**Background**
Families in small flats want their floors swept, vacuumed and wiped daily without doing it themselves. Mapping robots cost too much for them. We need a plain robot vacuum with a charging dock, sold through discount shops, 100,000 a year.

**Goals**
- Pass under furniture 90 mm off the floor and between chair legs 320 mm apart. Soft parts may bend.
- Sealed suction of 2.2 kPa.
- Travel at 0.2 m/s or more.
- Clean for one hour on a charge, and recharge within 6 hours.
- Cross 20 mm thresholds.
- Hold 200 ml of dust, up to 0.2 kg, emptied without tools.
- Notice furniture anywhere on the front half at a push of 3 N.
- Never drive off a stair.
- Wipe hard floors with a damp cloth.
- Return to the dock unaided. The dock stands with its back to a wall, and the parked robot reaches no more than 400 mm from that wall.
- Last three years at an hour a day, about 1,100 hours.

**Constraints**
- Robot and dock together: 2.0 kg at most.
- Power comes from our stock 12 V, 1 A adapter with a 5.5 x 2.1 mm barrel plug. It must also charge the robot when the dock isn't to hand.
- The owner can change the battery with a screwdriver, and can cut it off completely for storage.
- Dry rooms, hard floors and short carpet; hair, grit and damp lint.
- Cost ex works, with dock and without adapter: 35 euros.
- The maker is a plastics moulder of small household appliances. Its tools take three side slides at most. Its final line is manual, with screwdrivers and hand presses but no soldering.

# The design

**What has to fit under 90 mm**

The height and the 320 mm gap shape everything. A square body that can turn in that gap has a diagonal of 320, so sides of 226 mm and 51,000 mm² of floor plan. A round one 290 mm across has 66,000 mm² and can turn wherever it fits. I take the round one, 80 mm high. A scanning turret of about 20 mm would bring it to 100 mm and use up much of the 35 euros, so the robot feels its way with a bumper and infrared sensors. It covers a room less methodically, and I accept that.

I budget 1.6 kg for the robot and 0.2 kg for the dock. With a full bin the robot weighs 1.8 kg, or 17.7 N. Chassis, shell, panels and bumper have 2 mm walls. At 3 mm they would add about 0.3 kg and break the 2.0 kg limit, so walls stay at 2 mm.

**Keeping the tyres on the floor**

Two driven wheels steer it, and a front caster follows. The tyres are 68 mm across; 80 mm tyres would reach the body's top face. The suction mouth hangs 5 mm above the floor, so a sill can catch the body there and leave rigidly mounted wheels spinning. Each wheel therefore sits on an arm that pivots 54 mm ahead of its axle and drops 20 degrees: 54 x sin 20° = 18 mm. An open-wound spring pulls with about 6 N on a 24 mm lever, which is 6 x 24 / 54 = 2.7 N at the tyre. That is too little to lift the body, whose weight holds the arm on its upper stop.

I take rolling and wiping drag as a fifth of the weight, 3.5 N. Three 12:48 spur stages give 64:1. A brushed motor with 2 mN m rated torque then delivers about 0.09 N m after losses, and two wheels push with 2 x 0.09 / 0.034 = 5.3 N. At 70 rpm the robot does 0.25 m/s. The driver limits the current so that a wheel gives 0.3 N m at most. The last mesh then carries 0.3 / 0.0144 = 21 N, and its 4 mm wide, module 0.6 teeth see 21 / (4 x 0.6 x 0.3) = 29 MPa, which moulded gears stand briefly. Both middle gears are the same acetal piece, which saves a tool but runs acetal on acetal in one mesh, so the case is greased. Nylon serves at both ends of the train. The axle turns in a sintered bronze bush.

**Dirt from the corners to the bin**

A powered roller brush would need another drive and would collect hair. Two side brushes at 150 rpm do the gathering instead. Their tufts reach 76 mm from their axes and flick dirt to an 80 x 20 mm suction opening with a rubber lip behind it. Small brushed motors with 36:1 gears turn them, and the controller stops a jammed one by its current.

The impeller is 56 mm across and runs at 21,000 rpm, so its rim moves at 61.6 m/s. Air density times speed squared is 4.55 kPa, and a small fan reaches about half of that when sealed, 2.27 kPa. At 20,000 rpm it would reach 2.05 kPa, short of the 2.2 kPa wanted. Brushes would wear fast at this speed, so here I pay for a brushless motor. The slower wheel and brush motors stay brushed for cost.

The bin stands between mouth and fan and lifts out upward, under a lid that a pair of magnets holds shut. Ahead of the filter it holds 66 + 133 + 90 ml, less 15 for the cover's finger wells, or about 270 ml. A mesh stops fluff before 48 pleats of fine paper. Beads on the bin's ports sink into foam gaskets, and two pinch catches hold it down.

Wiping needs no tank. The owner damps a cloth on a plate that clips on behind the wheels' axles. It floats 1.5 mm up and down, pressed by its weight and two light springs.

**Touching, and not falling**

The bumper covers the front half and slides 4 mm on two posts. Two springs, each 6 mm short of free length at 0.1 N/mm, hold it out. After 1.2 mm, vanes cut light beams on the main board; the springs then push with 2 x 0.1 x 7.2 = 1.4 N. The remaining 2.8 mm pass in 11 ms at full speed, too short to stop in, so ribs land on the shell's front wall.

Three infrared sensors look down. The front one lies 30 mm ahead of the trailing caster's contact, which leaves 0.12 s. The side ones lie 59 mm ahead of the wheels. Two more look sideways through the bumper, for walls.

**Power, and the way home**

Three cells in series need 12.6 V to fill, more than the adapter gives. Two cells need 8.4 V. I budget 14 W with a 20,000 rpm fan, and up to 16% more with the faster one, 16.2 W. Cells of 2,000 mAh would hold 14.8 Wh and last 14.8 / 16.2 = 0.91 h, so I take 3,000 mAh, which hold 22.2 Wh. A 0.45 A charger would need 3.0 / 0.45 = 6.7 h for them. This one gives 0.7 A, or 5.9 W of the adapter's 12 W.

Contacts on the dock's tower would have to meet the bumper, which moves and would report a hit. So the dock's foot runs under the nose, where two bronze leaf springs touch two nickel-plated brass pads. The pads are 20 mm wide and the springs 6, so the robot may arrive 7 mm off to either side with the springs still fully on the pads. The foot is forked and leaves the caster on the floor. Two coded infrared beams, parted on the centre line, guide the robot in. The dock's jack sits in one round end, which leaves the back free for the wall. A second jack and a 6 A master switch are sunk into the robot's rear wall. If the switch cut only the drives, the charger and the controller could drain a stored battery. It therefore parts the battery from these as well, and the robot charges only when switched on.

**Moulds, leads and screws**

At 100,000 a year a 20,000 euro tool costs 20 cents a robot in its first year, so housings and gears are injection moulded. Housings are ABS; the windows and the dock's cap are polycarbonate, the fan's rotor PC-ABS. Moulding asks for 0.6 degrees of draft, cored screw towers and ribs that part in one direction. The bumper's three windows use up the three slides; no other tool needs more than two. Contacts are stamped from strip, and foam and rubber seals are die cut. Motors, cells, bushes, pins and switches are bought.

Leads are soldered to their units at the bench, or pushed onto the charging pads' tabs, and plug into 14 sockets on the main board. The wheel leads are tied to their motors and have slack at the arms. Shell and bumper leads have loops, so that they are plugged in before closing.

Wheel modules, brush drives and blower are built first. The chassis takes sensors, caster and mouth, then the modules and the main board. The shell comes on complete with keys, panels, lid and bin, and is screwed from below; then follow bumper, battery, brushes and mop. The battery lies behind a door with two screws, and each side brush comes off with one. The 78 tapping screws in three sizes cost labour, but suit this line.

**Check against the brief**

- Furniture: met. The body is 290 mm wide and 80 mm high, 80.3 with a key at the top of its play. Tufts sweep wider and bend.
- Suction: 4.55 / 2 = 2.27 kPa by calculation, only 3% above the need; to be tested. Below 20,700 rpm it falls short, so the fan's motor must be shown to hold its speed as the battery runs down.
- Speed: 0.25 m/s by calculation at 7.4 V; with the battery nearly empty, to be tested.
- One hour: 22.2 / 16.2 = 1.37 h on fresh cells; to be tested. Once they have faded to 1 / 1.37 = 73%, the pack is due for a change.
- Recharge: 3.0 / 0.7 = 4.3 h plus the taper; to be tested.
- 20 mm thresholds: missed. The skirt hangs at 18 mm, so 17 is the ceiling, without the mop. Even there a smooth edge asks for friction of 1.7, so the tread blocks must hook on; to be tested. The skirt and the chassis' edge behind it must rise above 20 mm; a smooth edge then asks for 2.2, so a coarser tread has to be tested.
- Bin: met, about 270 ml against 200, no tools. The 0.2 kg load is to be tested on the catches.
- 3 N push: 1.4 N plus friction at the nose; to be tested toward the bumper's ends.
- Stairs: sensed ahead, to be tested. Missed in reverse, as nothing looks down at the back; the controller backs up only over floor just crossed. There is no wheel-drop switch either, so the same sensors must notice a lifted robot. Two more sensors must look down behind the wheels, clear of the mop. Its plate covers nearly all the flat underside there, so it has to be cut back for them, and their leads need two more sockets.
- Wiping: provided; the result is to be tested.
- Short carpet, hair, grit and damp lint: not shown. Drag on carpet has to be measured against the 5.3 N of push, and brushes, caster and filter run in such dirt.
- Dock: 351 mm from the wall against 400, met. Homing is to be tested.
- 1,100 hours: to be tested; the brushed motors are the doubt, and their maker has to state their life at these loads. The battery won't last as long: 1,100 x 16.2 / 22.2 = 800 full charges, where such cells commonly fade to 80% in 300 to 500. The buyer has to be asked whether it may be changed within the three years.
- Mass: not shown yet. The 1.8 kg is a budget, a tenth under the limit; the pieces' masses have to be added up.
- Adapter, charging without the dock, battery change: met, with 0.6 A drawn of 1 A, a jack on the robot and a door with two screws.
- Cut-off: met, as the master switch parts the battery from the charger, the controller and all drives.
- Slides and line: met, as soldering and ultrasonic welding are done on the units beforehand.
- 35 euros: not costed; parts, tools and labour have to be priced before tools are ordered. Brushed drives, no scanner, no roller brush and no water tank serve it; the larger cells and two more sensors add to it.

The model that follows doesn't have the higher front edge, the coarser tread and the rear sensors yet. It can't be released until it senses a stair behind it, as a falling robot could hurt someone. The other miss, the thresholds, must be cured before tools are ordered.

design.py (build123d, millimetres) builds the pieces and their assembly, and ends with product, the parts list, where each made piece names the folder of its shop programs. Its other words: bodies: what moves as one, the first standing still; joins: how the copies of a body hold; joints: a tree, each at 0 in the pose drawn; after: joints that move first; holds_by: the pair that keeps a setting, or hand, or load; loose: taken away before the rest moves; lifted: off the floor for this move; flexible: thin and springy; stops: copies that meet at the end of a range; couples: gears, screws, belts and cables; rolls: how it runs on the floor; springs: their two ends; cables: drawn only; order: each copy with the way it comes from, and how far; show: about six seconds of the product at work; comes_out: pulls right out; along: threaded on before the wire is fixed; limbs: a latch, tab or flap that bends as part of its piece; yearly: how many are made in a year; spec: the ratings, loads, sizes and flows of such a product; drives: what moves each axis; tools: tool points with their payload. Part 1 of 4:

FILE: design.py
"""Robot vacuum with its charging dock. The nose points to -x; side -1 is the robot's left, side +1 its right."""

import math

from build123d import *


SIDES = (-1, 1)
CUT = Mode.SUBTRACT
DRAFT, CORE_DRAFT = 0.6, 1  # degrees, on moulded faces over 3 mm high, but for teeth and seats; on small cores and round walls
WALL = 2


def both(*spots):
    """Each spot on the left and on the right."""
    return [(x, side * y) for x, y in spots for side in SIDES]


def polar(radius, degrees, centre=(0, 0)):
    return centre[0] + radius * math.cos(math.radians(degrees)), centre[1] + radius * math.sin(math.radians(degrees))


# Body
RADIUS, TOP = 145, 80
FLOOR, SEAM, DECK = 14, 31, 78  # underside, joint of chassis and shell, face under the panels
SOLE = FLOOR + WALL
FRONT_R = 131  # wall behind the bumper
RIM_R = 133.5  # inner edge of the top rim
PANEL_R, LID_R, LID_X, KEY_SEAM_X, GAP = 125, 111, -63.2, -78.5, 0.5
SPLIT_X, SPLIT_SLOPE = 6, 0.35  # slanted ends of the rear wall
PANEL_RIM, PANEL_FOOT = 130.4, 75  # where the panels sink into the groove
NOTCH, NOTCH_SLOPE, NOTCH_FLOOR = [(103, 17), (112, 17), (119.5, 10)], 25, 73.3  # finger notch behind the lid
SEAM_BEVEL, END_BLEND, SKIRT_CORNER, PANE_BEVEL = 0.7, 1.5, 4, 0.5  # between the panels; ends of the rear wall and of the skirt; round the blue windows
NOSE_NOTCH = 40  # half width of the opening behind the bumper's nose
TOWERS, TOWER_TOP = both((-100, 69), (-48, 110), (86, 86)), 66
PANEL_SCREWS, KEY_PANEL_SCREWS = both((-71, 96), (-71, 34), (-20, 116), (95, 70)), both((-91, 62), (-116, 19))
CUP_Z = 73  # foot of the panels' bosses
VENT_ANGLES = [side * (19 + 4 * k) for side in SIDES for k in range(5)]
SOCKET_ANGLE, SOCKET_R, SOCKET_Z, SWITCH_AT, JACK_AT = 28, 139, 63, -8, 13  # master switch and DC jack, sunk within the outline
SWITCH_CUT, SWITCH_DEPTH, SWITCH_TABS, ROCKER_TILT = (19.2, 13), 12.5, (7, 7.5), 10  # 21 x 15 rocker switch; its tabs' pitch and length
LANE_Y, LEAD_CLIPS, CLIP_GAP, CLIP_FOOT = 77.5, (8, 28, 64), 3.2, 63  # forks under the deck that pinch the switch's lead, and shut the jack's in above it

# Screws for plastics: pilot hole, clearance hole, boss
SMALL, LARGE = (1.75, 2.5, 4.4), (2.3, 3.2, 6)
SPIGOT, SPIGOT_PAD = (4.4, 1.2), (6.8, 2.8)  # round the screws that close a housing, and the pad that takes it: diameter, height

# Lid hinge and keys
HINGE_X, HINGE_Z, HINGE_Y, HINGE_PIN, LID_OPEN = -77, 76.3, 65, 3, 100
NECK_W, CHEEK_W, LEDGE = 32, 3.6, (7.5, 13)  # an arm, its stop cheeks, and where these meet the deck, from the pivot
MAGNET_AT, MAGNET, MAGNET_GAP = [(92, 26)], (6, 3), 0.5  # a pair holds the lid shut with about 4 N, ten times its weight there
KEYS = [(-102, 0, 17, 21), (-98, -35, 13, 16), (-98, 35, 13, 16)]  # x, y, length, width
KEY_BOARD_Z, KEY_BOARD_SCREWS, KEY_FLANGE, KEY_TRAVEL, TACT_H = 66.4, both((-100, 18.7)), 1.2, 0.25, 5
KEY_SEAT, KEY_STROKE = DECK - 0.3, KEY_TRAVEL + 0.2  # a cap's flange clears the panel; its legs land on the board

# Bumper
BUMPER_END, BUMPER_FOOT, SKIRT_R, SKIRT_FOOT, BUMPER_TRAVEL = -2, 30, 144.8, 18, 4
WINDOW_ANGLE, WINDOW_Z, WINDOW = 65.5, 52.7, (65, 11.5)
NOSE_WINDOW, NOSE_SCREW_X, SENSOR_SEAT, RECEIVER_SEAT = (26, 9), 15, -8.5, -12
RECEIVER_X, RECEIVER_HOOD, APERTURE = 5.2, (22.2, 7.4, 7.5), (5.7, 9.8)  # each receiver looks ahead and to its own side
PANE, WINDOW_FLANGE, NOSE_FLANGE = (141.2, 142.7, 144.6), 2, (38, 13)  # radii of a window's back, flange and face
TONGUE_Y, TONGUE_W, SLEEVE_X, SLEEVE_FLANGE = 52, 15, -110.5, 5
PUSH_Y, PUSH_Z, PUSH_X, PUSH_LENGTH, PUSH_D = 21, 26, -131, 16, 5  # return springs
PUSH_WIRE, PUSH_FREE, PUSH_COILS = 0.3, 22, 7
PEG_D = PUSH_D - 2 * PUSH_WIRE + 0.04  # the end coil grips its peg
VANE_Y, FORK_X, VANE_GAP = 34, -114.5, 1.2  # vanes, their light barriers, and the travel that breaks a beam
NOSE_SILL, BEARER_Y, BEARER_TOE = 21, 29, -125  # ribs that pass a load on the nose to the chassis' sill
RIB = 2.3  # the skirt's ribs at their foot
GUIDE_X, GUIDE_Y, GUIDE_H, BUFFER_Y = -20, 124, 6, 46  # blades that carry the bumper's ends; ribs that take a hit

# Wheels. In a module's own frame x runs from the motor to the axle, y up (down on the right), z outward from the motor's face.
WHEEL_X, WHEEL_R, WHEEL_OUT, WHEEL_W, TREADS, TREAD_H, HUB_R = 35, 34, 121, 16, 24, 2, 29
MODULE, PINION_TEETH, GEAR_TEETH, SHIFT = 0.6, 12, 48, 0.3  # three stages, 64:1
STAGE = MODULE * (PINION_TEETH + GEAR_TEETH) / 2
ARM, ARM_DROP = 3 * STAGE, 20  # pivot to axle; degrees
PIVOT_X, MOTOR_FACE = WHEEL_X - ARM, 84
GEAR_Z, GEAR_STEP, GEAR_W = 3, 4.5, 4
CASE_R, CASE_NOSE_R, CASE_DEPTH, COLLAR_D = 17.6, 15, 18, 28.4
CASE_SCREWS = [(-11.3, 0), (68.5, 14), (68.5, -14)]
WHEEL_SEAT, WHEEL_WEB, TYRE_BEAD = 25, 31, 0.5  # keyed length of the axle; ring under the tyre
LUG_Y, ANCHOR_X, SPRING_Y, SPRING_D = 24, 66, 100.5, 6.5
SPRING_WIRE, SPRING_FREE, SPRING_COILS = 0.7, 60, 56  # 6 N, which is 60 % of what would lift the body
HOOK_X = (PIVOT_X + 0.25, ANCHOR_X + 2.1)  # the wire in the arm's eye, and behind the anchor
SPRING_LENGTH = HOOK_X[1] - HOOK_X[0]
HOOD_TOP, HOOD_SCREWS = 71.6, [(-43.3, 97), (78.8, 95.5), (20, 75.7)]
BUSH = (6, 10, 6)  # sintered bronze bush, bore x outside x length
BUSH_SEAT, CRUSH_RIBS = BUSH[1] + 0.15, (6, BUSH[1] - 0.09)  # a bush is pressed onto ribs that yield, against a shoulder: their count and inner diameter
PIN_SEAT, PINS = 2.04, {"gear": (2, 17.8), "axle": (2, 11.8), "brush": (2, 13.8), "arm": (3, 11.8)}  # needle rollers, a slip fit, with 0.3 or more of end play

# Motors: can diameter and length, shaft diameter and length, boss diameter, screws from the axis
WHEEL_MOTOR = (24.4, 30.8, 2, 9, 6, 8.5)  # 370 frame
BRUSH_MOTOR = (24.4, 18.4, 2, 8, 6, 8.5)  # 310 frame
FAN_MOTOR = (28, 20, 3, 11, 8, 9.5)  # 2820 frame
MOTOR_TAB_X, MOTOR_BOSS = 8, 1.2
ENCODER_Z, ENCODER_R, ENCODER_FINS = -WHEEL_MOTOR[1] - MOTOR_BOSS, 8, 8  # the board lies on the motor's rear boss
ENCODER_CAP_Z, ENCODER_FLOOR = ENCODER_Z - 8, 1  # the cap is pressed on until the shaft meets the floor of its bore

# Side brushes. In a drive's own frame x runs from the brush to the motor.
BRUSH_X, BRUSH_Y, BRUSH_ANGLE, BRUSH_Z, SLEEVE_R, TUFT_R = -66, 87, 118.5, 10.3, 25, 76
HUB_RIM, TUFT_SLOPE = 11, 10  # the sleeves point down, so that the floor bends the tufts
BRUSH_MODULE, BRUSH_PINION, BRUSH_GEAR, BRUSH_SHIFT = 0.5, 10, 60, 0.4  # two stages, 36:1
BRUSH_STAGE = BRUSH_MODULE * (BRUSH_PINION + BRUSH_GEAR) / 2
BOX_R, BOX_FOOT, BOX_SPLIT, BOX_TOP, EAR = 17.6, 18, 24.5, 31.8, 1.8
BOX_EARS = [(8.75, 20.5), (8.75, -20.5), (53, 0)]
BOX_SCREWS, BOX_PIN_Z, BOX_NOSE = [(-20.4, 0), (44.8, 0)], (17.4, 31.5), FLOOR - 0.9  # screws that close a case; floors of the pins' holes; foot of the bush's boss

# Caster, charging pads, cliff sensors, battery
CASTER_X, TRAIL, ROLLER_R, ROLLER_W, FORK_R, FORK_FOOT, FORK_TOP, SOCKET_TOP = -103, 8, 8, 12, 15.3, 3, 25, 37
PAD_X, PAD_Y, PAD_W, PAD_T, PAD_BEND, PAD_SCREW_X = -118.5, 32, 20, 0.5, 0.5, -99
PAD_SHOULDER, PAD_TAB, TAB_W, TERMINAL = 2.2, 10, 2.8, (6.3, 12)  # a 2.8 x 0.5 push-on tab (DIN 46244); its receptacle's grip and length
PAD_Z, PAD_SCREWS = FLOOR - PAD_T, both((PAD_SCREW_X, PAD_Y))
CLIFFS = [(-124.8, 0, 22.3, 90), (-24, -119, 21.5, 0), (-24, 119, 21.5, 0)]  # x, y, z of the board's face, turn; no lens stands out of the underside
LENS, LENS_T, SENSOR_SCREW_X = (16.4, 7.2), 1.2, 11.5
SENSOR_HOOD, HOOD_WALL, TUNNEL_X, EYE_X = 5, 1.1, 2, 3.4  # depth and wall of a sensor's black hood; its tunnels, and the lamp and the receiver, from the middle
BATTERY_X, BATTERY, BATTERY_PAD, DOOR_Y, BAY_TOP, BAY_ROOF = -49.5, (37, 68, 18.6), 2, 42, 38.4, 36.6
BATTERY_TOP = BAY_ROOF - 0.7 * BATTERY_PAD
PLUG_X, PLUG, LEAD_Y = -75, (7.4, 33.5, 14), 27  # the battery's connector lies beside it, behind the same door
MAIN_Z, MAIN_SCREWS, MAIN_RESTS = 46, both((-95, 22), (-40, 22)), both((-44.5, 60))
PCB, THIN_PCB = 1.6, 1

# Air path
BIN_FRONT, BIN_STEP, BIN_SHELF, BIN_BACK, BIN_Y, SNOUT_Y = -24, 2, 43.5, 68, 65, 38
BIN_X, SHELF_Z, BIN_TOP, BIN_WALL, BIN_PLAY = 22, 35.3, 72, 1.6, 0.4
INLET_X, OUTLET_X, PORT, GASKET, GASKET_Z = -10.5, 57.5, (11, 54), (19, 62, 3), 32  # 7.5 m/s in the ports at 4.5 l/s
BEAD = 1.2  # a bead round each port sinks 0.9 into its gasket; about 15 N seats the bin
FILTER_X, FILTER_DEPTH, FILTER_TAPE, FILTER_GAP, TAPE_X = 33.5, 17, (3, 5), 2.1, 43.5
PLEATS, PLEAT_DEPTH, FILTER_KEY = 48, 13, 1.5  # 345 cm2 of paper, 0.13 m/s through it; ears that let the frame in one way only
COVER_CLIPS, CLIP_TAB = (14, TAPE_X + FILTER_TAPE[1] / 2), (2.9, 7.5)  # the rear pair lies in line with the filter's tape; flare and length of its finger tabs
FILTER = (2 * (BIN_Y - BIN_WALL - 0.2 - FILTER_GAP), BIN_TOP - SHELF_Z - BIN_WALL - 2 * FILTER_GAP)
CLIP_Z, CATCH_ROOT, CATCH_Z, CATCH_W, CATCH_EDGE, CATCH_BEND, BIN_LIFT = 58, 37, 68.4, 16, 4.15, 2.6, 70
CATCHES = {"front catch": (BIN_FRONT, -1), "rear catch": (BIN_BACK, 1)}  # the wall that each stands on, and the way it faces
MOUTH_SCREWS, MOUTH_Z, LIP_X, LIP = both((-12, 47)), 5, 2, (1.5, 84, 11.5)
FAN_X, FAN_Z, FAN_TOP, EYE_R, IMPELLER_R, BLADES = 104, 30, 47, 16, 28, 9
FAN_SCREWS, FAN_EAR, FAN_SEAL = [(86, -37), (126, -33), (115, 45)], 1.6, 3
SCROLL_SCREWS, EYE_GAP = [(128, 34), (105, -37)], 0.35
SHROUD_Z, BLADE_Z, DISC_Z, IMPELLER_DISC, BLADE_T, BLADE_SEAT = 33, 34.2, 41, 1.4, 1.4, 0.4

# Mop
MOP_Z, CLOTH_T, MOP_HOOKS = 4, 3, both((82, 58))
MOP_FLOAT, MOP_SPRINGS, MOP_FREE, MOP_RECESS = 1.5, both((80, 47)), 13, 0.6  # the plate floats up and down; its weight and two springs press the cloth with 1.3 N
MOP_DECK, HOOK_BEND = MOP_Z + 1.6, 4.5
MOP_SPRING = FLOOR + MOP_RECESS - MOP_DECK
MOP_EDGE = [(36, 76), (64, 76), (72, 92), (101, 92), (101, 83), (105, 83), (105, 66)]
TAPES = [(54, 0, 90), (88, -38, 90), (88, 38, 90)]

# Dock
DOCK_X, DOCK_TOP, CAP_Z, CAP_LAND, DOCK_FOOT, DOCK_DRAFT = -183.3, 76, 69.5, 1.1, 0.6, 1.5
DOCK_R, DOCK_Y, CAP_R = 22.8, 56.3, 16.7  # round ends at the foot, their centres, the cap's flat
RAMP = ((-160, 11.5), (-100, 6.5))  # x, z on the foot's top
DOCK_DECK, DOCK_BOARD_Z, PLATE_T = 60, 70, 1.6
DOCK_JACK_Z, DOCK_JACK_R, DOCK_JACK_WALL = 25, 21.4, 2.8  # in the far round end, so that the back can stand against a wall
BEACON, MASK = (DOCK_X + 5, 3.1), (DOCK_X + 15.2, 2.9)  # x and y of a lamp, and of the edge that cuts its beam off at the centre line
BEAM_WINDOW, BEAM_SILL = 60, 1.9  # the cap's front has no spigot over this width, and its slope runs on down to a sill of this thickness
CAP_SCREWS, DOCK_BOARD_SCREWS = both((DOCK_X, 55)), both((DOCK_X, 26))
PLATE_SCREWS, DOCK_FEET = both((-154, 48), (-194, 42)), both((-118, 56), (-183, 63))
CONTACT_ROOT, CONTACT_KNEE, CONTACT_Z, CONTACT_W, CONTACT_T = -155, -127, 6, 6, 0.4
CONTACT_ANGLE, CONTACT_LEAD_IN, CONTACT_BEND, CONTACT_TAIL, CONTACT_PEG, CONTACT_HOLE = 34, 22, 1.5, 9.5, -147, 2.4
CONTACT_RIBS, CONTACT_STOP, CONTACT_GUARD = (-3.5, 4), 10.8, 11.5  # ribs that clamp the root; a post and two cheeks that end the travel at 320 MPa


# Outlines

def plan(points, radius=0):
    with BuildSketch() as outline:
        turn = sum(a[0] * b[1] - a[1] * b[0] for a, b in zip(points, [*points[1:], points[0]]))
        Polygon(*(points if turn > 0 else points[::-1]), align=None)
        if radius:
            fillet(outline.vertices(), radius)
    return outline.sketch


def oblong(x0, x1, y0, y1, radius=0):
    return plan([(x0, y0), (x1, y0), (x1, y1), (x0, y1)], radius)


def pad(x, y, length, width, radius=0):
    return oblong(x - length / 2, x + length / 2, y - width / 2, y + width / 2, radius)


def discs(spots, diameter):
    with BuildSketch() as outline:
        with Locations(*spots):
            Circle(diameter / 2)
    return outline.sketch


def circle(radius, x=0, y=0):
    return discs([(x, y)], 2 * radius)


def stadium(a, b, radius):
    with BuildSketch() as outline:
        with Locations(((a[0] + b[0]) / 2, (a[1] + b[1]) / 2)):
            SlotCenterToCenter(math.dist(a, b), 2 * radius, rotation=math.degrees(math.atan2(b[1] - a[1], b[0] - a[0])))
    return outline.sketch


def mirrored(half):
    """A closed run of points from its right half."""
    return [*half, *[(x, -y) for x, y in reversed(half) if y]]


def sided(points, side):
    return [(x, side * y) for x, y in points]


def inset(outline, by):
    with BuildSketch() as smaller:
        add(outline)
        offset(amount=-by, kind=Kind.INTERSECTION)
    return smaller.sketch


def double_d(diameter, flats):
    return circle(diameter / 2) & pad(0, 0, diameter + 2, flats)


def teeth(module, count, shift, phase=0.0):
    """Involute spur gear, 20 degrees, with 0.12 module of backlash a pair; a pinion's tips are shortened. A tooth points along x, turned by phase pitches."""
    pitch = module * count / 2
    base, root, tip = pitch * math.cos(math.radians(20)), pitch - module * (1.25 - shift), pitch + module * ((0.9 if shift > 0 else 1) + shift)
    involute = lambda r: math.tan(a := math.acos(min(base / r, 1))) - a
    half = lambda r: math.degrees(module * (math.pi / 2 + 2 * shift * math.tan(math.radians(20)) - 0.06) / (2 * pitch) + involute(pitch) - involute(r))
    start, step = max(base, root), 360 / count
    edges = []
    for middle in [(k + phase) * step for k in range(count)]:
        for way in SIDES:
            edges.append(Edge.make_three_point_arc(*[polar(r, middle + way * half(r)) for r in (start, (start + tip) / 2, tip)]))
            if root < base:
                edges.append(Edge.make_line(polar(root, middle + way * half(base)), polar(base, middle + way * half(base))))
        edges.append(Edge.make_line(polar(tip, middle - half(tip)), polar(tip, middle + half(tip))))
        edges.append(Edge.make_line(polar(root, middle + half(start)), polar(root, middle + step - half(start))))
    return Face(Wire(edges))


# Features. Those that are named by a verb work on the part that is being built.

def drafted(outline, z0, z1, draft=DRAFT):
    """The outline has its size at z0 and narrows by the draft toward z1."""
    solids = []
    for face in outline.faces():
        solid = Solid.extrude(Pos(0, 0, z0) * face, (0, 0, z1 - z0))
        if draft and abs(z1 - z0) > 3:
            walls = [f for f in solid.faces() if abs(f.normal_at().Z) < 0.5]
            solid = solid.draft(walls, Plane((0, 0, z0), z_dir=(0, 0, z1 - z0)), draft)
        solids.append(solid)
    return Part() + solids


def spun(profile, x=0, y=0):
    """A profile of (radius, z) turned about an upright axis."""
    return Pos(x, y) * Solid.revolve((Plane.XZ * plan(profile)).face(), 360, Axis.Z)


def across(outline, y0, y1):
    """An outline in (x, z), drawn out from y0 to y1."""
    return Part() + [Solid.extrude(Pos(0, y0, 0) * (Plane.XZ * face), (0, y1 - y0, 0)) for face in outline.faces()]


def along(outline, x0, x1):
    """An outline in (y, z), drawn out from x0 to x1."""
    return Part() + [Solid.extrude(Pos(x0, 0, 0) * (Plane.YZ * face), (x1 - x0, 0, 0)) for face in outline.faces()]


def pull(outline, z0, z1, draft=DRAFT):
    add(drafted(outline, z0, z1, draft))


def sink(outline, z0, z1, draft=DRAFT):
    add(drafted(outline, z0, z1, draft), mode=CUT)


def bore(spots, diameter, z0, z1, lead=0.0):
    """Holes from z0 to z1, with a lead-in at z0."""
    r, way = diameter / 2, math.copysign(1, z1 - z0)
    mouth = [(r + lead, z0), (r, z0 + way * lead)] if lead else [(r, z0)]
    add([spun([(0, z0), *mouth, (r, z1), (0, z1)], x, y) for x, y in spots], mode=CUT)


def raise_bosses(spots, screw, z0, z1, depth):
    """Screw bosses from z0 to z1, with pilot holes of that depth."""
    pull(discs(spots, screw[2] + 2 * abs(z1 - z0) * math.tan(math.radians(DRAFT))), z0, z1)
    bore(spots, screw[0], z1, z1 - math.copysign(depth, z1 - z0), 0.3)


def raise_pillars(spots, screw, z0, z1, depth):
    """Tall screw bosses on a floor at z0, cored from below."""
    outer = screw[2] + 2.6
    pull(discs(spots, outer), z0 + WALL, z1)
    sink(discs(spots, outer - 3.3), z0, z1 - depth - 1.4, CORE_DRAFT)
    bore(spots, screw[0], z1, z1 - depth, 0.3)


def seat_bore(spots, diameter, z0, z1):
    """Holes from z0 to z1 that narrow by their draft to a straight seat at the far end."""
    r, way = diameter / 2, math.copysign(1, z1 - z0)
    mouth = r + (abs(z1 - z0) - 2.8) * math.tan(math.radians(CORE_DRAFT))
    add([spun([(0, z0), (mouth + 0.3, z0), (mouth, z0 + way * 0.3), (r, z1 - way * 2.8), (r, z1), (0, z1)], x, y) for x, y in spots], mode=CUT)


def bush_seat(x, z0, z1):
    """Seat of a bush from its mouth at z0 to its shoulder at z1, with crush ribs."""
    count, inner = CRUSH_RIBS
    way = math.copysign(1, z1 - z0)
    seat_bore([(x, 0)], BUSH_SEAT, z0, z1)
    add([spun([(0, z0 + way), (0.3, z0 + way), (0.6, z1 - 2.8 * way), (0.6, z1), (0, z1)], *polar(inner / 2 + 0.6, 360 / count * k, (x, 0))) for k in range(count)])


def raise_spigots(spots, split, top):
    """Screw bosses of a housing's upper half, whose ends locate it in the lower one."""
    end = split - SPIGOT[1] + 0.1
    pull(discs(spots, SPIGOT[0] + 1.8), split, top)
    add([spun([(0, end), (SPIGOT[0] / 2 - 0.3, end), (SPIGOT[0] / 2, end + 0.3), (SPIGOT[0] / 2, split), (0, split)], x, y) for x, y in spots])
    seat_bore(spots, SMALL[0], end, split + 4.4)


def seat_spigots(spots, split):
    """Pads of a housing's lower half, with seats for the spigots and holes for the screws."""
    pull(discs(spots, SPIGOT_PAD[0]), split, split - SPIGOT_PAD[1])
    bore(spots, SPIGOT[0] + 0.1, split, split - SPIGOT[1])
    bore(spots, SMALL[1], split, split - SPIGOT_PAD[1])


def spot(place, x=0, y=0):
    """Where a point of a placed unit lies in plan."""
    point = (place * Pos(x, y)).position
    return point.X, point.Y


# Places of the units
WHEEL_AT = {s: Location(Plane((PIVOT_X, s * MOTOR_FACE, WHEEL_R), x_dir=(1, 0, 0), z_dir=(0, s, 0))) for s in SIDES}
BRUSH_AT = {s: Pos(BRUSH_X, s * BRUSH_Y) * Rot(0, 0, -s * BRUSH_ANGLE) for s in SIDES}
CLIFF_AT = [Pos(x, y) * Rot(0, 0, turn) for x, y, _, turn in CLIFFS]
FLIP = Rot(180, 0, 0)


def on_wall(angle, radius, z):
    """A frame on the round wall: x along it, y up, z outward."""
    return Location(Plane((*polar(radius, angle), z), x_dir=(*polar(1, angle + 90), 0), z_dir=(*polar(1, angle), 0)))


WINDOW_AT = {s: on_wall(180 - s * WINDOW_ANGLE, RADIUS, WINDOW_Z) * Rot(0, 0, 90 + 90 * s) for s in SIDES}
NOSE_AT = on_wall(180, RADIUS, WINDOW_Z)
SOCKET_AT = on_wall(SOCKET_ANGLE, SOCKET_R, SOCKET_Z)
DOCK_JACK_AT = Pos(DOCK_X, DOCK_Y + DOCK_JACK_R, DOCK_JACK_Z) * Rot(DOCK_DRAFT - 90, 0, 0)


# Chassis and shell

def bite(inward=0):
    """The room that the bumper takes from the round body, in plan."""
    end = lambda y: SPLIT_X + inward - SPLIT_SLOPE * (RADIUS - y)
    return plan(mirrored([(-170, 165), (end(165), 165), (end(110), 110)])) - circle(FRONT_R - inward)


def wheel_well(side, grow=0.0):
    front, nose, back, inner, step, outer = PIVOT_X - 16.5, WHEEL_X - WHEEL_R - 5, WHEEL_X + WHEEL_R + 2, MOTOR_FACE - 0.5, MOTOR_FACE + 22.5, WHEEL_OUT + 1.8
    points = [(front, inner), (back, inner), (back, outer - 2.3), (back - 3, outer), (nose, outer), (nose, step), (front, step)]
    return inset(plan(sided(points, side)), -grow) if grow else plan(sided(points, side))


def saddles(side):
    """Seats of the wheel arm's collar and pivot pin, half in the chassis and half in the hood."""
    return [across(circle(COLLAR_D / 2 + 0.15, PIVOT_X, WHEEL_R), side * (MOTOR_FACE - 4), side * (MOTOR_FACE + 1)),
            across(circle(1.6, PIVOT_X, WHEEL_R), side * (MOTOR_FACE + 21), side * (MOTOR_FACE + 26))]


def plenum(grow=0.0):
    """Duct from the bin's outlet to the fan's eye."""
    front, half, eye = OUTLET_X - 8.5 - grow, PORT[1] / 2 + 1 + grow, EYE_R + 2 + grow
    with BuildSketch() as outline:
        with BuildLine():
            Polyline(polar(eye, 66, (FAN_X, 0)), (72 + grow / 5, half), (front, half), (front, -half), (72 + grow / 5, -half), polar(eye, -66, (FAN_X, 0)))
            ThreePointArc(*[polar(eye, a, (FAN_X, 0)) for a in (-66, 0, 66)])
        make_face()
    return outline.sketch


def bay(grow=0.0):
    half = BATTERY[1] / 2 + 1.5 + grow
    return oblong(PLUG_X - 4.5 - grow, BATTERY_X + BATTERY[0] / 2 + 1 + grow, -half, half, 3 + grow)


def door_outline(grow=0.0):
    return bay(grow) + stadium((BATTERY_X, -DOOR_Y), (BATTERY_X, DOOR_Y), 4 + grow)


def trough(y):
    """Bed of a bumper spring, open above, with a funnel that finds the spring's end."""
    seat = PUSH_X + PUSH_LENGTH
    section = lambda half: circle(half, y, PUSH_Z) + plan([(y + u, z) for u, z in ((-half, PUSH_Z), (half, PUSH_Z), (half + 0.2, PUSH_Z + 5), (-half - 0.2, PUSH_Z + 5))])
    with BuildPart() as bed:
        loft([Plane.YZ.offset(x) * section(half).face() for x, half in ((seat - 9.5, 4.6), (seat - 5.5, 2.8), (seat, 2.8))], ruled=True)
    return bed.part


UNDERSIDE = [(0, FLOOR), (126, FLOOR), (142, 24.7), (144.8, 29.5)]


def make_chassis():
    bowl = spun([(0, FLOOR + 1), (125.7, FLOOR + 1), (141.2, 25.4), (143.9, 30), (143.9, TOP), (0, TOP)])
    sleeves, door_screws = both((SLEEVE_X, TONGUE_Y)), both((BATTERY_X, DOOR_Y))
    with BuildPart() as chassis:
        add(spun([*UNDERSIDE, (RADIUS, SEAM), (0, SEAM)]))
        sink(bite(), 12, SEAM + 1, -DRAFT)
        add(spun([(0, SOLE), (125.4, SOLE), (140.5, 26.1), (143, 30.3), (143, SEAM), (0, SEAM)]) - drafted(bite(2.4), 12, SEAM + 1), mode=CUT)
        add(along(plan(mirrored([(NOSE_SILL, NOSE_NOTCH), (SEAM + 1, NOSE_NOTCH + 1)])).rotate(Axis.Z, 90), -140, -118), mode=CUT)
        # lip that locates the shell
        add(spun([(141.5, 27), (143.6, 30), (142.8, SEAM), (142.7, SEAM + 2.5), (141.6, SEAM + 2.5)]) & drafted(oblong(80, 136, 40, 130) + oblong(80, 136, -130, -40), 26, 35))
        # wheel wells with saddles and spring anchors
        for side in SIDES:
            add(drafted(wheel_well(side, WALL), FLOOR, WHEEL_R) & bowl)
            sink(wheel_well(side), WHEEL_R, SOLE)
            ledges = oblong(-40, PIVOT_X - 1, side * 80, side * 110) + oblong(WHEEL_X + 17.5, 80, side * 80, side * (WHEEL_OUT - WHEEL_W - 1.2))
            sink(wheel_well(side) - ledges, WHEEL_R, 12)
            pull(pad(PIVOT_X, side * (MOTOR_FACE + 25.5), 1.5, 3), SOLE, WHEEL_R - 2)
            pull(pad(PIVOT_X, side * (MOTOR_FACE + 27), 6, 1.6), SOLE, WHEEL_R + 2)  # shuts the arm's pin in
            add(saddles(side), mode=CUT)
            pull(oblong(ANCHOR_X - 2.2, ANCHOR_X + 6, side * (SPRING_Y - 2.2), side * (SPRING_Y + 2.2)), SOLE, WHEEL_R - 1)
            pull(oblong(ANCHOR_X - 2, ANCHOR_X + 4.2, side * (SPRING_Y - 2), side * (SPRING_Y + 2)), WHEEL_R - 1, WHEEL_R + LUG_Y - 3.5)
            pull(circle(1.7, ANCHOR_X, side * SPRING_Y), WHEEL_R + LUG_Y - 3.5, HOOD_TOP - 8)
        raise_pillars(both(*HOOD_SCREWS), LARGE, FLOOR, WHEEL_R, 8.2)
        # towers for the shell's screws
        pull(discs(TOWERS, 10.9), SOLE - 1, TOWER_TOP + 1)
        sink(discs(TOWERS, 7.5), FLOOR, TOWER_TOP - WALL)
        bore(TOWERS, LARGE[2] + 0.4, TOWER_TOP + 1, TOWER_TOP, 0.4)
        bore(TOWERS, LARGE[1], TOWER_TOP, TOWER_TOP - WALL)
        # caster well and socket
        add(spun([(0, SOLE), (18, SOLE), (17.8, FORK_TOP + 3), (4, FORK_TOP + 3), (3.8, SOCKET_TOP), (0, SOCKET_TOP)], CASTER_X))
        add(spun([(0, FLOOR), (16.3, FLOOR), (16.1, FORK_TOP + 1), (4, FORK_TOP + 1), (4, FORK_TOP), (0, FORK_TOP)], CASTER_X), mode=CUT)
        seat_bore([(CASTER_X, 0)], 4.15, SOCKET_TOP, FORK_TOP)
        # pockets of the bumper's tongues and troughs of its springs
        for side in SIDES:
            add(drafted(pad(SLEEVE_X - 7, side * TONGUE_Y, 40, TONGUE_W + 5.2), SOLE, SKIRT_FOOT + 4.3) & bowl & drafted(circle(FRONT_R - 1), FLOOR, SEAM))
            sink(pad(SLEEVE_X - 9, side * TONGUE_Y, 40, TONGUE_W + 1.6), FLOOR, SKIRT_FOOT + 2.3)
            seat = PUSH_X + PUSH_LENGTH
            pull(Pos(0, side * PUSH_Y) * plan(mirrored([(seat - 9, 5.8), (seat - 5.5, 4.5), (seat + 1.8, 4.5)])), SOLE, PUSH_Z + 3.5)
            add(trough(side * PUSH_Y), mode=CUT)
            sink(pad(seat - 3.6, side * PUSH_Y, 7.6, 5.6), FLOOR, PUSH_Z - 5.8)
        raise_bosses(sleeves, SMALL, SKIRT_FOOT + 4.3, SKIRT_FOOT + 9, 6.7)
        # battery bay
        pull(bay(1.8), SOLE, BAY_TOP)
        pull(door_outline(1.8), SOLE, SOLE + WALL)
        sink(bay(), SOLE, BAY_ROOF)
        pull(pad(PLUG_X + 5.7, 0, 1.5, 44), BAY_ROOF, SOLE + 6)
        add([drafted(oblong(PLUG_X - 5.3, PLUG_X + 5.7, y - 0.75, y + 0.75), BAY_ROOF, SOLE + PLUG[2] + 0.3) for y in (-8, 8)])
        sink(door_outline(), FLOOR, SOLE)
        pull(discs(door_screws, SMALL[2] + 0.1), SOLE + WALL, SOLE + 6)
        bore(door_screws, SMALL[0], SOLE, SOLE + 6, 0.3)
        sink(pad(PLUG_X + 1.5, LEAD_Y, 9, 13, 1.5), BAY_TOP, BAY_ROOF)  # passes the lead's plug
        # suction duct, and the duct to the fan
        pull(pad(INLET_X, 0, GASKET[0] + 2, GASKET[1] + 2, 3), SOLE, GASKET_Z)
        sink(pad(INLET_X, 0, GASKET[0] - 1.6, GASKET[1] - 1.6, 1.2), FLOOR, GASKET_Z - WALL)
        sink(pad(INLET_X, 0, *PORT, 3), GASKET_Z, GASKET_Z - WALL)
        pull(plenum(WALL) - plenum(), SOLE, FAN_Z - 0.65 * FAN_SEAL)
        add(drafted(discs(FAN_SCREWS, LARGE[2] + 0.3), FLOOR, FAN_Z) & bowl)
        bore(FAN_SCREWS, LARGE[0], FAN_Z, FAN_Z - 6.6, 0.3)
        sink(discs(FAN_SCREWS, 3.2), FLOOR, FAN_Z - 8, CORE_DRAFT)
        add([Rot(0, 0, a) * drafted(stadium((129.5, 0), (138, 0), 1.5), FLOOR, SEAM, 0) for a in VENT_ANGLES], mode=CUT)
        # seats of the brush drives, boards, pads, sensors, mouth and mop
        raise_bosses([spot(BRUSH_AT[s], *ear) for s in SIDES for ear in BOX_EARS], SMALL, SOLE, BOX_SPLIT - EAR, 7)
        bore(both((BRUSH_X, BRUSH_Y)), 14.2, SOLE, FLOOR)
        raise_pillars(MAIN_SCREWS[:2], SMALL, FLOOR, MAIN_Z, 7)
        raise_bosses(MAIN_SCREWS[2:], SMALL, BAY_TOP, MAIN_Z, 7)
        add([drafted(pad(x, y, 1.8, 9), SOLE, MAIN_Z) for x, y in MAIN_RESTS])
        for place, (_, _, z, _) in zip(CLIFF_AT, CLIFFS):
            add(place * drafted(pad(0, 0, LENS[0] + 2.8, LENS[1] + 2.6, 2.8), SOLE, SOLE + 2.5) & bowl)
            raise_bosses([spot(place, SENSOR_SCREW_X)], SMALL, SOLE, z - HOOD_WALL, 5.2)
        pull(discs(MOUTH_SCREWS + PAD_SCREWS, SMALL[2] + 0.1), SOLE, SOLE + 4.5)
        bore(MOUTH_SCREWS + PAD_SCREWS, SMALL[0], FLOOR, SOLE + 4.5, 0.3)
        add([drafted(pad(x + 0.2, y, 1.6, PAD_W + 0.4), FLOOR, SOLE + 1) for x, y in both((PAD_X, PAD_Y))], mode=CUT)
        add([place * drafted(pad(0, 0, LENS[0] + 0.2, LENS[1] + 0.2, 1.6), FLOOR, SOLE + 3, 0) for place in CLIFF_AT], mode=CUT)
        add([drafted(pad(x, y - math.copysign(0.5, y), 11, 3.6), FLOOR, SOLE) for x, y in MOP_HOOKS], mode=CUT)
        bore(MOP_SPRINGS, PUSH_D + 0.6, FLOOR, FLOOR + MOP_RECESS, 0.4)
    return chassis.part


def bin_outline(grow=0.0, wider=0.0, front=BIN_FRONT, back=BIN_BACK):
    half = [(front - grow, SNOUT_Y + grow), (BIN_STEP - grow, SNOUT_Y + grow), (BIN_STEP - grow, BIN_Y + grow + wider), (back + grow, BIN_Y + grow + wider)]
    return plan(mirrored(half), 4)


def finger_notch():
    return plan(mirrored(NOTCH), 5)


def socket_slide():
    """Flat recess and cut-outs of the master switch and the DC jack (M8)."""
    holes = pad(SWITCH_AT, 0, SWITCH_CUT[0] + 0.2, SWITCH_CUT[1]) + circle(4.1, JACK_AT)
    return SOCKET_AT * (drafted(oblong(-21, 21, -9, 13.5, 3), 0, 80, 0) + drafted(holes, 0, -WALL - 0.2))


def make_upper_shell():
    cups = PANEL_SCREWS + KEY_PANEL_SCREWS
    with BuildPart() as shell:
        add(spun([(0, SEAM), (RADIUS, SEAM), (144.5, 78.7), (143.8, 79.4), (134.2, TOP), (RIM_R, 79.5), (PANEL_RIM + 1, PANEL_FOOT), (128, PANEL_FOOT), (124, DECK), (0, DECK)]))
        sink(bite(), SEAM, TOP + 1, -DRAFT)
        fillet([e for e in shell.edges() if abs(e.center().X - SPLIT_X) < 2 and abs(e.center().Y) > RADIUS - 2 and e.length > 40], END_BLEND)
        add(spun([(0, SEAM), (143, SEAM), (142.5, 77.4), (135.2, 77.9), (133.3, 73), (127.3, 73), (123.3, DECK - WALL), (0, DECK - WALL)]) - drafted(bite(1.8), SEAM, TOP, -DRAFT), mode=CUT)
        add(along(plan(mirrored([(SEAM - 1, NOSE_NOTCH + 1), (61, NOSE_NOTCH)])).rotate(Axis.Z, 90), -140, -118), mode=CUT)
        # notches in which the bumper's ends are carried; after a hit from the side its end butts on the shell's, and the blade stays free
        notch = plan([(GUIDE_X - 25, SEAM - 1), (GUIDE_X + 10.3, SEAM - 1), (GUIDE_X + 10, SEAM + GUIDE_H + 0.3), (GUIDE_X - 24.7, SEAM + GUIDE_H + 0.3)])
        add([across(notch, s * (GUIDE_Y - 7), s * (GUIDE_Y + 9)) for s in SIDES], mode=CUT)
        # well of the bin; each catch hooks under the floor of a finger dish
        pull(bin_outline(BIN_PLAY + 1.75, 3.25), DECK - WALL, GASKET_Z + 1)
        pull(pad(COVER_CLIPS[1], 0, 22.4, 2 * (BIN_Y + 8.4), 3.7), DECK - WALL, GASKET_Z + 1)  # room for the cover's finger tabs
        for x, way in CATCHES.values():
            pull(oblong(x + way, x + way * 18.6, -10.6, 10.6), DECK - WALL, CATCH_Z)
            sink(oblong(x - way * 4, x + way * 17, -9, 9, 3), DECK, CATCH_Z + 1.6)
            slot = mirrored([(GASKET_Z, CATCH_W / 2 + 0.9), (CATCH_Z + 2, CATCH_W / 2 + 0.5)])
            add(along(plan([(y, z) for z, y in slot]), x - way, x + way * CATCH_EDGE), mode=CUT)
        sink(bin_outline(BIN_PLAY + 0.05, 3.25), DECK, GASKET_Z)
        sink(pad(COVER_CLIPS[1], 0, 19, 2 * (BIN_Y + 6.7), 2), DECK, GASKET_Z)
        add([drafted(pad(x, LANE_Y + s * (CLIP_GAP + 1.3) / 2, 4, 1.5), DECK - WALL, CLIP_FOOT) for x in LEAD_CLIPS for s in SIDES])
        # slots and saddles of the lid's arms; the deck beside each arm is its stop
        for y in (-HINGE_Y, HINGE_Y):
            half, front, back = NECK_W / 2 + CHEEK_W + 0.3, HINGE_X - 6, HINGE_X + 17.6
            pull(oblong(front - 1.6, back + 1.6, y - half - 1.6, y + half + 1.6, 2), DECK - WALL, DECK - 8)
            pull(pad(HINGE_X, y, 7, 2 * half + 10), DECK - WALL, HINGE_Z - 3.2)
            sink(oblong(front, back, y - half, y + half), DECK - WALL, DECK - 8, -DRAFT)
            sink(oblong(front, HINGE_X + LEDGE[0], y - half, y + half) + oblong(front, back, y - NECK_W / 2 - 0.4, y + NECK_W / 2 + 0.4), DECK, DECK - WALL)
            add(across(stadium((HINGE_X, HINGE_Z), (HINGE_X, TOP), HINGE_PIN / 2 + 0.1), y - half - 3.4, y + half + 3.4), mode=CUT)
        # cup of the lower magnet
        step = DECK - MAGNET[1] - MAGNET_GAP
        pull(discs(MAGNET_AT, 12.6), DECK - WALL, step - 1.6)
        pull(discs(MAGNET_AT, 9.2), step - 1.6, step - MAGNET[1] - 1.5)
        sink(discs(MAGNET_AT, 9.4), DECK, step, CORE_DRAFT)
        bore(MAGNET_AT, MAGNET[0] + 0.1, step, step - MAGNET[1], 0.3)
        # dish under the finger notch
        pull(inset(finger_notch(), 0.2), DECK - WALL, NOTCH_FLOOR - 1.6, NOTCH_SLOPE)
        sink(finger_notch(), TOP, NOTCH_FLOOR, NOTCH_SLOPE)
        # keys, panels and chassis
        add([drafted(pad(x, y, length + 3.2, width + 3.2, 2), DECK, DECK - WALL) for x, y, length, width in KEYS], mode=CUT)
        raise_bosses(KEY_BOARD_SCREWS, SMALL, DECK - WALL, KEY_BOARD_Z + PCB, 8)
        pull(discs(cups, 8.2), DECK - WALL, CUP_Z - 1.6)
        sink(discs(cups, 5), DECK, CUP_Z)
        bore(cups, SMALL[1], CUP_Z, CUP_Z - 1.6)
        raise_bosses(TOWERS, LARGE, DECK - WALL + 0.5, TOWER_TOP, 10)
        # flat seat of the switch and the jack
        add(Rot(0, 0, SOCKET_ANGLE) * (across(plan([(SOCKET_R - WALL, SOCKET_Z - 11), (SOCKET_R - WALL, SOCKET_Z + 8), (SOCKET_R - WALL - 0.2, 78.5), (144, 78.5), (144, SOCKET_Z - 11)]), -24, 24) & drafted(pad(0, 0, 300, 46.4), 78.5, SEAM) & drafted(circle(143.6), SEAM, TOP, 0)))
        add(socket_slide(), mode=CUT)
    return shell.part


def panel_disc():
    return spun([(0, DECK), (124.2, DECK), (128.2, PANEL_FOOT), (PANEL_RIM, PANEL_FOOT), (PANEL_RIM, PANEL_FOOT + 0.7), (PANEL_R, TOP), (0, TOP)])


def lid_outline(grow=0.0):
    return circle(LID_R + grow) & oblong(LID_X - 1.4 * grow, 150, -150, 150)


def key_seam():
    """V groove between the two panels."""
    depth = SEAM_BEVEL + GAP / 2
    return across(plan([(KEY_SEAM_X, TOP - depth), (KEY_SEAM_X + 2 * depth, TOP + depth), (KEY_SEAM_X - 2 * depth, TOP + depth)]), -RADIUS, RADIUS)


def make_top_panel():
    with BuildPart() as panel:
        add(panel_disc())
        sink(oblong(-150, KEY_SEAM_X + GAP / 2, -150, 150), 74, TOP + 1, -DRAFT)
        sink(lid_outline(GAP), TOP, DECK)
        sink(finger_notch(), TOP, NOTCH_FLOOR, NOTCH_SLOPE)
        add(key_seam(), mode=CUT)
        raise_bosses(PANEL_SCREWS, SMALL, DECK, CUP_Z, 5.7)
    return panel.part


def make_key_panel():
    with BuildPart() as panel:
        add(panel_disc())
        sink(oblong(KEY_SEAM_X - GAP / 2, 150, -150, 150), 74, TOP + 1, -DRAFT)
        add(key_seam(), mode=CUT)
        add([drafted(pad(x, y, length + 0.5, width + 0.5, 1.7), TOP, DECK) for x, y, length, width in KEYS], mode=CUT)
        raise_bosses(KEY_PANEL_SCREWS, SMALL, DECK, CUP_Z, 5.7)
    return panel.part


def key(length, width):
    board = KEY_BOARD_Z + PCB
    with BuildPart() as cap:
        pull(pad(0, 0, length, width, 1.5), KEY_SEAT, TOP)
        chamfer(cap.faces().sort_by(Axis.Z)[-1].edges(), 0.3)
        pull(pad(0, 0, length + 2 * KEY_FLANGE, width + 2 * KEY_FLANGE, 1.6), KEY_SEAT, KEY_SEAT - 1.4)
        sink(pad(0, 0, length - 2.8, width - 2.8, 1), KEY_SEAT - 1.4, TOP - 1.5)
        pull(circle(1.4), TOP - 1.5, board + TACT_H, CORE_DRAFT)
        add([drafted(pad(s * 5.6, 0, 1.4, 4), TOP - 1.5, board + KEY_STROKE) for s in SIDES])
    return cap.part


def make_power_key():
    return key(*KEYS[0][2:])


def make_side_key():
    return key(*KEYS[1][2:])


def make_lid():
    reach, hinge = LID_X - HINGE_X, (HINGE_X, HINGE_Z)
    at_hinge = lambda *points: plan([(HINGE_X + x, HINGE_Z + z) for x, z in points])
    under_deck = [polar(DECK - WALL - HINGE_Z, 90 - LID_OPEN, polar(far, -LID_OPEN)) for far in (LEDGE[0] - 0.5, LEDGE[1])]  # when the lid is open
    spoke = at_hinge((-4, 0), (-1.2, 0), (-1, -14), (-1, -15.9), (-3.7, -15.7))
    cheek = at_hinge((-5.6, 0), (HINGE_PIN / 2, 0), *under_deck, (-5.4, under_deck[1][1]))
    bridge = at_hinge((-5.6, 0), (-1.4, 0), under_deck[1], (-5.4, under_deck[1][1]))
    neck = (circle(reach + 2.4, *hinge) - circle(reach, *hinge)) & oblong(HINGE_X - 2, 0, 0, HINGE_Z)
    root = oblong(LID_X, LID_X + 2.4, HINGE_Z, DECK)
    strip_of = lambda section, y0, y1: across(section, -150, 150) & drafted(oblong(HINGE_X - 30, HINGE_X + 30, y0, y1), DECK, 58)
    edge, side = NECK_W / 2, NECK_W / 2 + CHEEK_W
    with BuildPart() as lid:
        pull(lid_outline(), DECK, TOP)
        chamfer(lid.faces().sort_by(Axis.Z)[-1].edges(), 0.2)
        pull(discs(MAGNET_AT, MAGNET[0] + 2.5) - discs(MAGNET_AT, MAGNET[0] + 0.1), DECK, DECK - MAGNET[1] + 0.2)
        for y in (-HINGE_Y, HINGE_Y):
            add(strip_of(neck + root + spoke, y - edge, y + edge))
            for s in SIDES:
                add(strip_of(bridge, y + s * (edge - 2), y + s * side))
                add(strip_of(cheek, y + s * (edge + 0.5), y + s * side))
                add(across(circle(HINGE_PIN / 2, *hinge), y + s * (edge + 0.8), y + s * (side + 3.3)))
    return lid.part


# Bumper

def window_slot(size, grow=0.0):
    return stadium((size[1] / 2 - size[0] / 2, 0), (size[0] / 2 - size[1] / 2, 0), size[1] / 2 + grow)


def window_slides():
    """Openings of the left, right and nose windows. The side ones are drawn along y, and so are bevelled at their back end"""
    half, r = WINDOW[0] / 2, WINDOW[1] / 2
    x = lambda radius, u: polar(radius, 180 - WINDOW_ANGLE + math.degrees(math.asin(u / radius)))[0]
    tip, front, back = x(RADIUS, half), x(RADIUS, half - r), x(RADIUS - WALL, r - half)
    with BuildSketch() as opening:
        add(oblong(front, back, WINDOW_Z - r, WINDOW_Z + r) + circle(r, back, WINDOW_Z))
        with Locations((front, WINDOW_Z)):
            Ellipse(front - tip, r)
    room = drafted(circle(RADIUS - WALL - 0.5), BUMPER_FOOT, TOP, 0)
    return [*[across(opening.sketch, s * 100, s * 180) - room for s in SIDES], NOSE_AT * drafted(window_slot(NOSE_WINDOW), -3.2, 40, 0)]


def make_bumper():
    with BuildPart() as bumper:
        add(spun([(143, BUMPER_FOOT), (RADIUS, BUMPER_FOOT), (144.55, 79), (143.8, 79.7), (134, TOP), (RIM_R, 79.6), (RIM_R + 0.1, 74.5), (135.1, 74.5), (135.3, DECK), (142.5, 77.7)]))
        # the lip under the flange runs out toward the nose, where the bumper moves in over the panel
        add(across(plan([(-62, 74.5), (-120, DECK), (-140, DECK), (-140, 70), (-62, 70)]), -140, 140) & drafted(circle(136.5), 70, TOP, 0), mode=CUT)
        sink(plan(mirrored([(160, 160), (BUMPER_END, 160), (BUMPER_END, 142), (BUMPER_END - 3.5, 130)])), BUMPER_FOOT, TOP + 1, -DRAFT)
        add(window_slides(), mode=CUT)
        # ribs that butt on the shell's front wall at the end of the travel
        face = -math.sqrt((FRONT_R - 0.45) ** 2 - (BUFFER_Y - 0.6) ** 2) - BUMPER_TRAVEL
        add([drafted(oblong(-140, face, y - 0.65, y + 0.65), DECK + 0.5, 63) & drafted(circle(143.5), 60, TOP, 0) for y in (-BUFFER_Y, BUFFER_Y)])
    return bumper.part


def make_bumper_skirt():
    inside = spun([(0, SKIRT_FOOT), (139.5, SKIRT_FOOT), (142.5, 28), (142.3, 60), (0, 60)])
    rib = lambda section, y: across(plan(section), y - 2, y + 2) & drafted(pad(-130, y, 40, RIB), SKIRT_FOOT, 60) & inside
    grip = math.sqrt(PEG_D**2 - (RIB - 2 * (PUSH_Z - SKIRT_FOOT) * math.tan(math.radians(DRAFT))) ** 2) / 2
    with BuildPart() as skirt:
        add(spun([(138.3, SKIRT_FOOT), (140.5, SKIRT_FOOT), (SKIRT_R, BUMPER_FOOT), (142.95, BUMPER_FOOT), (142.85, BUMPER_FOOT + 3), (141.5, BUMPER_FOOT + 3), (141.4, 28), (138.4, SKIRT_FOOT + 2)]))
        add(across(plan([(BUMPER_END - 4, SKIRT_FOOT - 1), (BUMPER_END - 0.5, BUMPER_FOOT), (BUMPER_END - 1, 40), (160, 40), (160, SKIRT_FOOT - 1)]), -150, 150), mode=CUT)
        fillet(skirt.edges().group_by(Axis.Z)[0].sort_by(Axis.X)[-2:], SKIRT_CORNER)
        for side in SIDES:
            y = side * TONGUE_Y
            add(drafted(oblong(-146, SLEEVE_X + 6, y - TONGUE_W / 2, y + TONGUE_W / 2, 4), SKIRT_FOOT, SKIRT_FOOT + 2) & inside)
            sink(stadium((SLEEVE_X - BUMPER_TRAVEL, y), (SLEEVE_X - 0.2, y), 3), SKIRT_FOOT, SKIRT_FOOT + 2)
            # seat and peg of a return spring
            peg = [(PUSH_X + x, PUSH_Z + z) for x, z in mirrored([(0, -grip), (2.5, -grip), (6.5, -1.3)])]
            add(rib([(-145, SKIRT_FOOT), (-136.2, SKIRT_FOOT), (-135.5, 22), (PUSH_X, 22), *peg, (PUSH_X, PUSH_Z + 4), (-145, PUSH_Z + 4)], side * PUSH_Y))
            # bearer that slides on the chassis' sill
            sole = NOSE_SILL + 0.15
            add(rib([(-145, SKIRT_FOOT), (-134.2, SKIRT_FOOT), (-134, sole), (BEARER_TOE - 1, sole), (BEARER_TOE, sole + 1), (BEARER_TOE - 0.2, sole + 4), (-134, BUMPER_FOOT), (-145, BUMPER_FOOT)], side * BEARER_Y))
            # blade that slides on the chassis' wall
            blade = [(146, SKIRT_FOOT), (135.6, SKIRT_FOOT), (135.4, SEAM + 0.15), (GUIDE_Y, SEAM + 0.15), (GUIDE_Y + 0.2, SEAM + GUIDE_H), (146, SEAM + GUIDE_H)]
            add(along(plan([(side * u, z) for u, z in blade]), GUIDE_X - 2, GUIDE_X + 2) & drafted(pad(GUIDE_X, 0, 2.3, 300), SKIRT_FOOT, 40) & inside)
            # vane that breaks the beam of a bump sensor
            low = MAIN_Z + PCB + 1.5
            add(rib([(-145, SKIRT_FOOT), (-133.5, SKIRT_FOOT), (-133, low), (FORK_X - VANE_GAP, low), (FORK_X - VANE_GAP, low + 3), (-137, low + 5), (-145, low + 5)], side * VANE_Y))
    return skirt.part


def make_bumper_sleeve():
    with BuildPart() as sleeve:
        add(spun([(1.25, 0), (SLEEVE_FLANGE, 0), (SLEEVE_FLANGE, 1.5), (2.8, 1.5), (2.8, 3.7), (2.5, 4), (1.25, 4)]))
    return sleeve.part


def band(inner, outer):
    """Part of the round wall, in a window's frame."""
    return across(circle(outer, 0, -RADIUS) - circle(inner, 0, -RADIUS), -15, 15)


def make_side_window():
    with BuildPart() as window:
        add(band(*PANE[::2]) & drafted(window_slot(WINDOW, -0.15), -12, 2, 0))
        chamfer(window.faces().sort_by(Axis.Z)[-1].edges(), PANE_BEVEL)
        add(band(*PANE[:2]) & drafted(window_slot(WINDOW, WINDOW_FLANGE), -12, 2, 0))
        sink(pad(0, 0, LENS[0] + 0.2, LENS[1] + 0.2, 1.5), -5, SENSOR_SEAT + SENSOR_HOOD)  # flat seat of the hood
        raise_bosses([(SENSOR_SCREW_X, 0)], SMALL, -3, SENSOR_SEAT + HOOD_WALL, 5.1)
    return window.part

def make_nose_window():
    with BuildPart() as window:
        add(band(*PANE[:2]) & drafted(pad(0, 0, *NOSE_FLANGE, 2), -12, 2, 0))
        add(band(*PANE[::2]) & drafted(window_slot(NOSE_WINDOW, -0.15), -12, 2, 0))
        raise_bosses([(s * NOSE_SCREW_X, 0) for s in SIDES], SMALL, -4, RECEIVER_SEAT + HOOD_WALL, 6)
    return window.part


def make_receiver_hood():
    """Opaque. Its web parts the two receivers, and its roof shades each from the other's side."""
    length, width, height = RECEIVER_HOOD
    with BuildPart() as hood:
        pull(pad(0, 0, length, width), 0, height)
        pull(pad(0, 0, 2 * NOSE_SCREW_X + 6, width - 1.4, 1), 0, HOOD_WALL)
        for s in SIDES:
            sink(oblong(s * HOOD_WALL / 2, s * (length / 2 - HOOD_WALL), -width, width), 0, height - HOOD_WALL)
            sink(oblong(s * APERTURE[0], s * APERTURE[1], -1, width / 2 - HOOD_WALL), height, height - HOOD_WALL)
        bore([(s * NOSE_SCREW_X, 0) for s in SIDES], SMALL[1], 0, HOOD_WALL)
    return hood.part


def coil(outer, wire, length):
    with BuildPart() as spring:
        add(spun([(outer / 2 - wire, 0), (outer / 2, 0), (outer / 2, length), (outer / 2 - wire, length)]))
    return spring.part


def make_bumper_spring():
    return coil(PUSH_D, PUSH_WIRE, PUSH_LENGTH)


# Wheel modules

def make_arm_spring():
    r, half, coil_start = SPRING_D / 2, SPRING_WIRE / 2, 4.9
    with BuildPart() as spring:
        add(Pos(0, 0, coil_start) * coil(SPRING_D, SPRING_WIRE, SPRING_LENGTH - 2 * coil_start))
        eyes = [circle(r, 0, z) - circle(r - SPRING_WIRE, 0, z) for z in (r - half, SPRING_LENGTH - r + half)]
        add([across(eye & oblong(-SPRING_D, SPRING_D, 0, SPRING_LENGTH), -half, half) for eye in eyes])  # the length runs to the middle of the wire
    return spring.part


def case_outline(grow=0.0):
    return stadium((STAGE, 0), (ARM, 0), CASE_R + grow) + stadium((0, 0), (STAGE, 0), CASE_NOSE_R + grow)


GEAR_PINS, PIN_FEET = [(STAGE * k, 0) for k in (1, 2, 3)], (1, 1, 7)


def make_left_wheel_case():
    drop = math.radians(ARM_DROP)
    landing = lambda x: (x, (x * math.sin(drop) - (WHEEL_R - SOLE)) / math.cos(drop))
    with BuildPart() as case:
        pull(case_outline(), CASE_DEPTH, 0)
        pull(discs(CASE_SCREWS[1:], 5.6), CASE_DEPTH, CASE_DEPTH - 6.5, CORE_DRAFT)
        pull(stadium((0, 13), (0, LUG_Y), 3.5) + plan([landing(69), landing(78), (78, 13), (69, 16)]), CASE_DEPTH, CASE_DEPTH - 3)  # spring eye, lower stop
        sink(case_outline(-1.7), CASE_DEPTH, WALL)
        pull(circle(2.5, *CASE_SCREWS[0]), WALL, CASE_DEPTH, CORE_DRAFT)
        seat_bore(CASE_SCREWS, SMALL[0], CASE_DEPTH, CASE_DEPTH - 5.3)
        bore([(0, LUG_Y)], 2.5, CASE_DEPTH, CASE_DEPTH - 3)
        for k, pin in enumerate(GEAR_PINS):
            pull(circle(2.5, *pin), WALL, GEAR_Z + k * GEAR_STEP - 0.1, CORE_DRAFT)
            (seat_bore if k else bore)([pin], PIN_SEAT, GEAR_Z + k * GEAR_STEP - 0.1, PIN_FEET[k])
        # the axle's pin stands in a ribbed boss, which is cored from outside
        pull((pad(ARM, 0, 1.3, 2 * CASE_R) + oblong(ARM, ARM + CASE_R, -0.65, 0.65) - circle(1.6, ARM)) & case_outline(-0.8), WALL, AXLE_Z - 1)
        sink(circle(1.2, ARM), 0, PIN_FEET[2] - 1.4, CORE_DRAFT)
        pull(circle(COLLAR_D / 2) - circle(WHEEL_MOTOR[0] / 2 + 0.2), 0, -6, CORE_DRAFT)
        bore([(0, 0)], WHEEL_MOTOR[4] + 0.1, 0, WALL, 0.3)
        bore(both((0, WHEEL_MOTOR[5])), 2.2, 0, WALL)
    return case.part


def make_right_wheel_case():
    return mirror(make_left_wheel_case(), about=Plane.XZ)


def make_wheel_case_cover():
    face = CASE_DEPTH + WALL
    with BuildPart() as cover:
        pull(case_outline() + discs(CASE_SCREWS[1:], 5.6), CASE_DEPTH, face)
        pull(case_outline(-1.8) - case_outline(-3.4) - circle(4, *CASE_SCREWS[0]), CASE_DEPTH, CASE_DEPTH - 1.2)  # lapped seam
        for k, pin in enumerate(GEAR_PINS[:2]):
            pull(circle(2.6, *pin), CASE_DEPTH, GEAR_Z + (k + 2) * GEAR_STEP + 0.6, CORE_DRAFT)
            (bore if k else seat_bore)([pin], PIN_SEAT, GEAR_Z + (k + 2) * GEAR_STEP + 0.6, face - 0.9)
        pull(circle(6.9, ARM), face, CASE_DEPTH + BUSH[2] + 0.9, CORE_DRAFT)
        bush_seat(ARM, CASE_DEPTH, CASE_DEPTH + BUSH[2])
        bore([(ARM, 0)], BUSH[0] + 1.6, CASE_DEPTH, WHEEL_SEAT)
        pull(circle(3.3), face, face + 2.2)
        pull(circle(3.3), CASE_DEPTH, CASE_DEPTH - 5.5, CORE_DRAFT)
        seat_bore([(0, 0)], 3.04, face + 2.2, CASE_DEPTH - 4)
        bore(CASE_SCREWS, SMALL[1], face, CASE_DEPTH)
    return cover.part


def thin_web(outer, inner, width):
    """Thins a gear between its hub and its rim, from both faces."""
    sink(circle(outer) - circle(inner), 0, width / 4)
    sink(circle(outer) - circle(inner), width, 0.75 * width)


def pinion(module, count, shift, length):
    with BuildPart() as gear:
        pull(teeth(module, count, shift), 0, length, 0)
        bore([(0, 0)], 1.96, 0, length, 0.2)  # pressed on the motor's knurled 2 mm shaft
    return gear.part


def make_wheel_pinion():
    return pinion(MODULE, PINION_TEETH, SHIFT, GEAR_W + 1)


def make_wheel_gear():
    with BuildPart() as gear:
        pull(teeth(MODULE, GEAR_TEETH, -SHIFT, 0.5), 0, GEAR_W, 0)
        thin_web(11.6, 4.6, GEAR_W)
        sink(circle(4.7) - circle(2.8), 0, GEAR_W / 2)
        pull(teeth(MODULE, PINION_TEETH, SHIFT), GEAR_W, 2 * GEAR_STEP + 0.5, 0)
        bore([(0, 0)], 2.1, 0, 2 * GEAR_STEP + 0.5, 0.2)
    return gear.part


AXLE_Z = GEAR_Z + 2 * GEAR_STEP
JOURNAL, KEY_END, AXLE_DRAFT = BUSH[0] - 0.2, (5.7, 4.2), 0.8  # an axle in its bush, without draft; its end, across and over the flats
KEY_HOLE = [size + 0.1 for size in KEY_END]
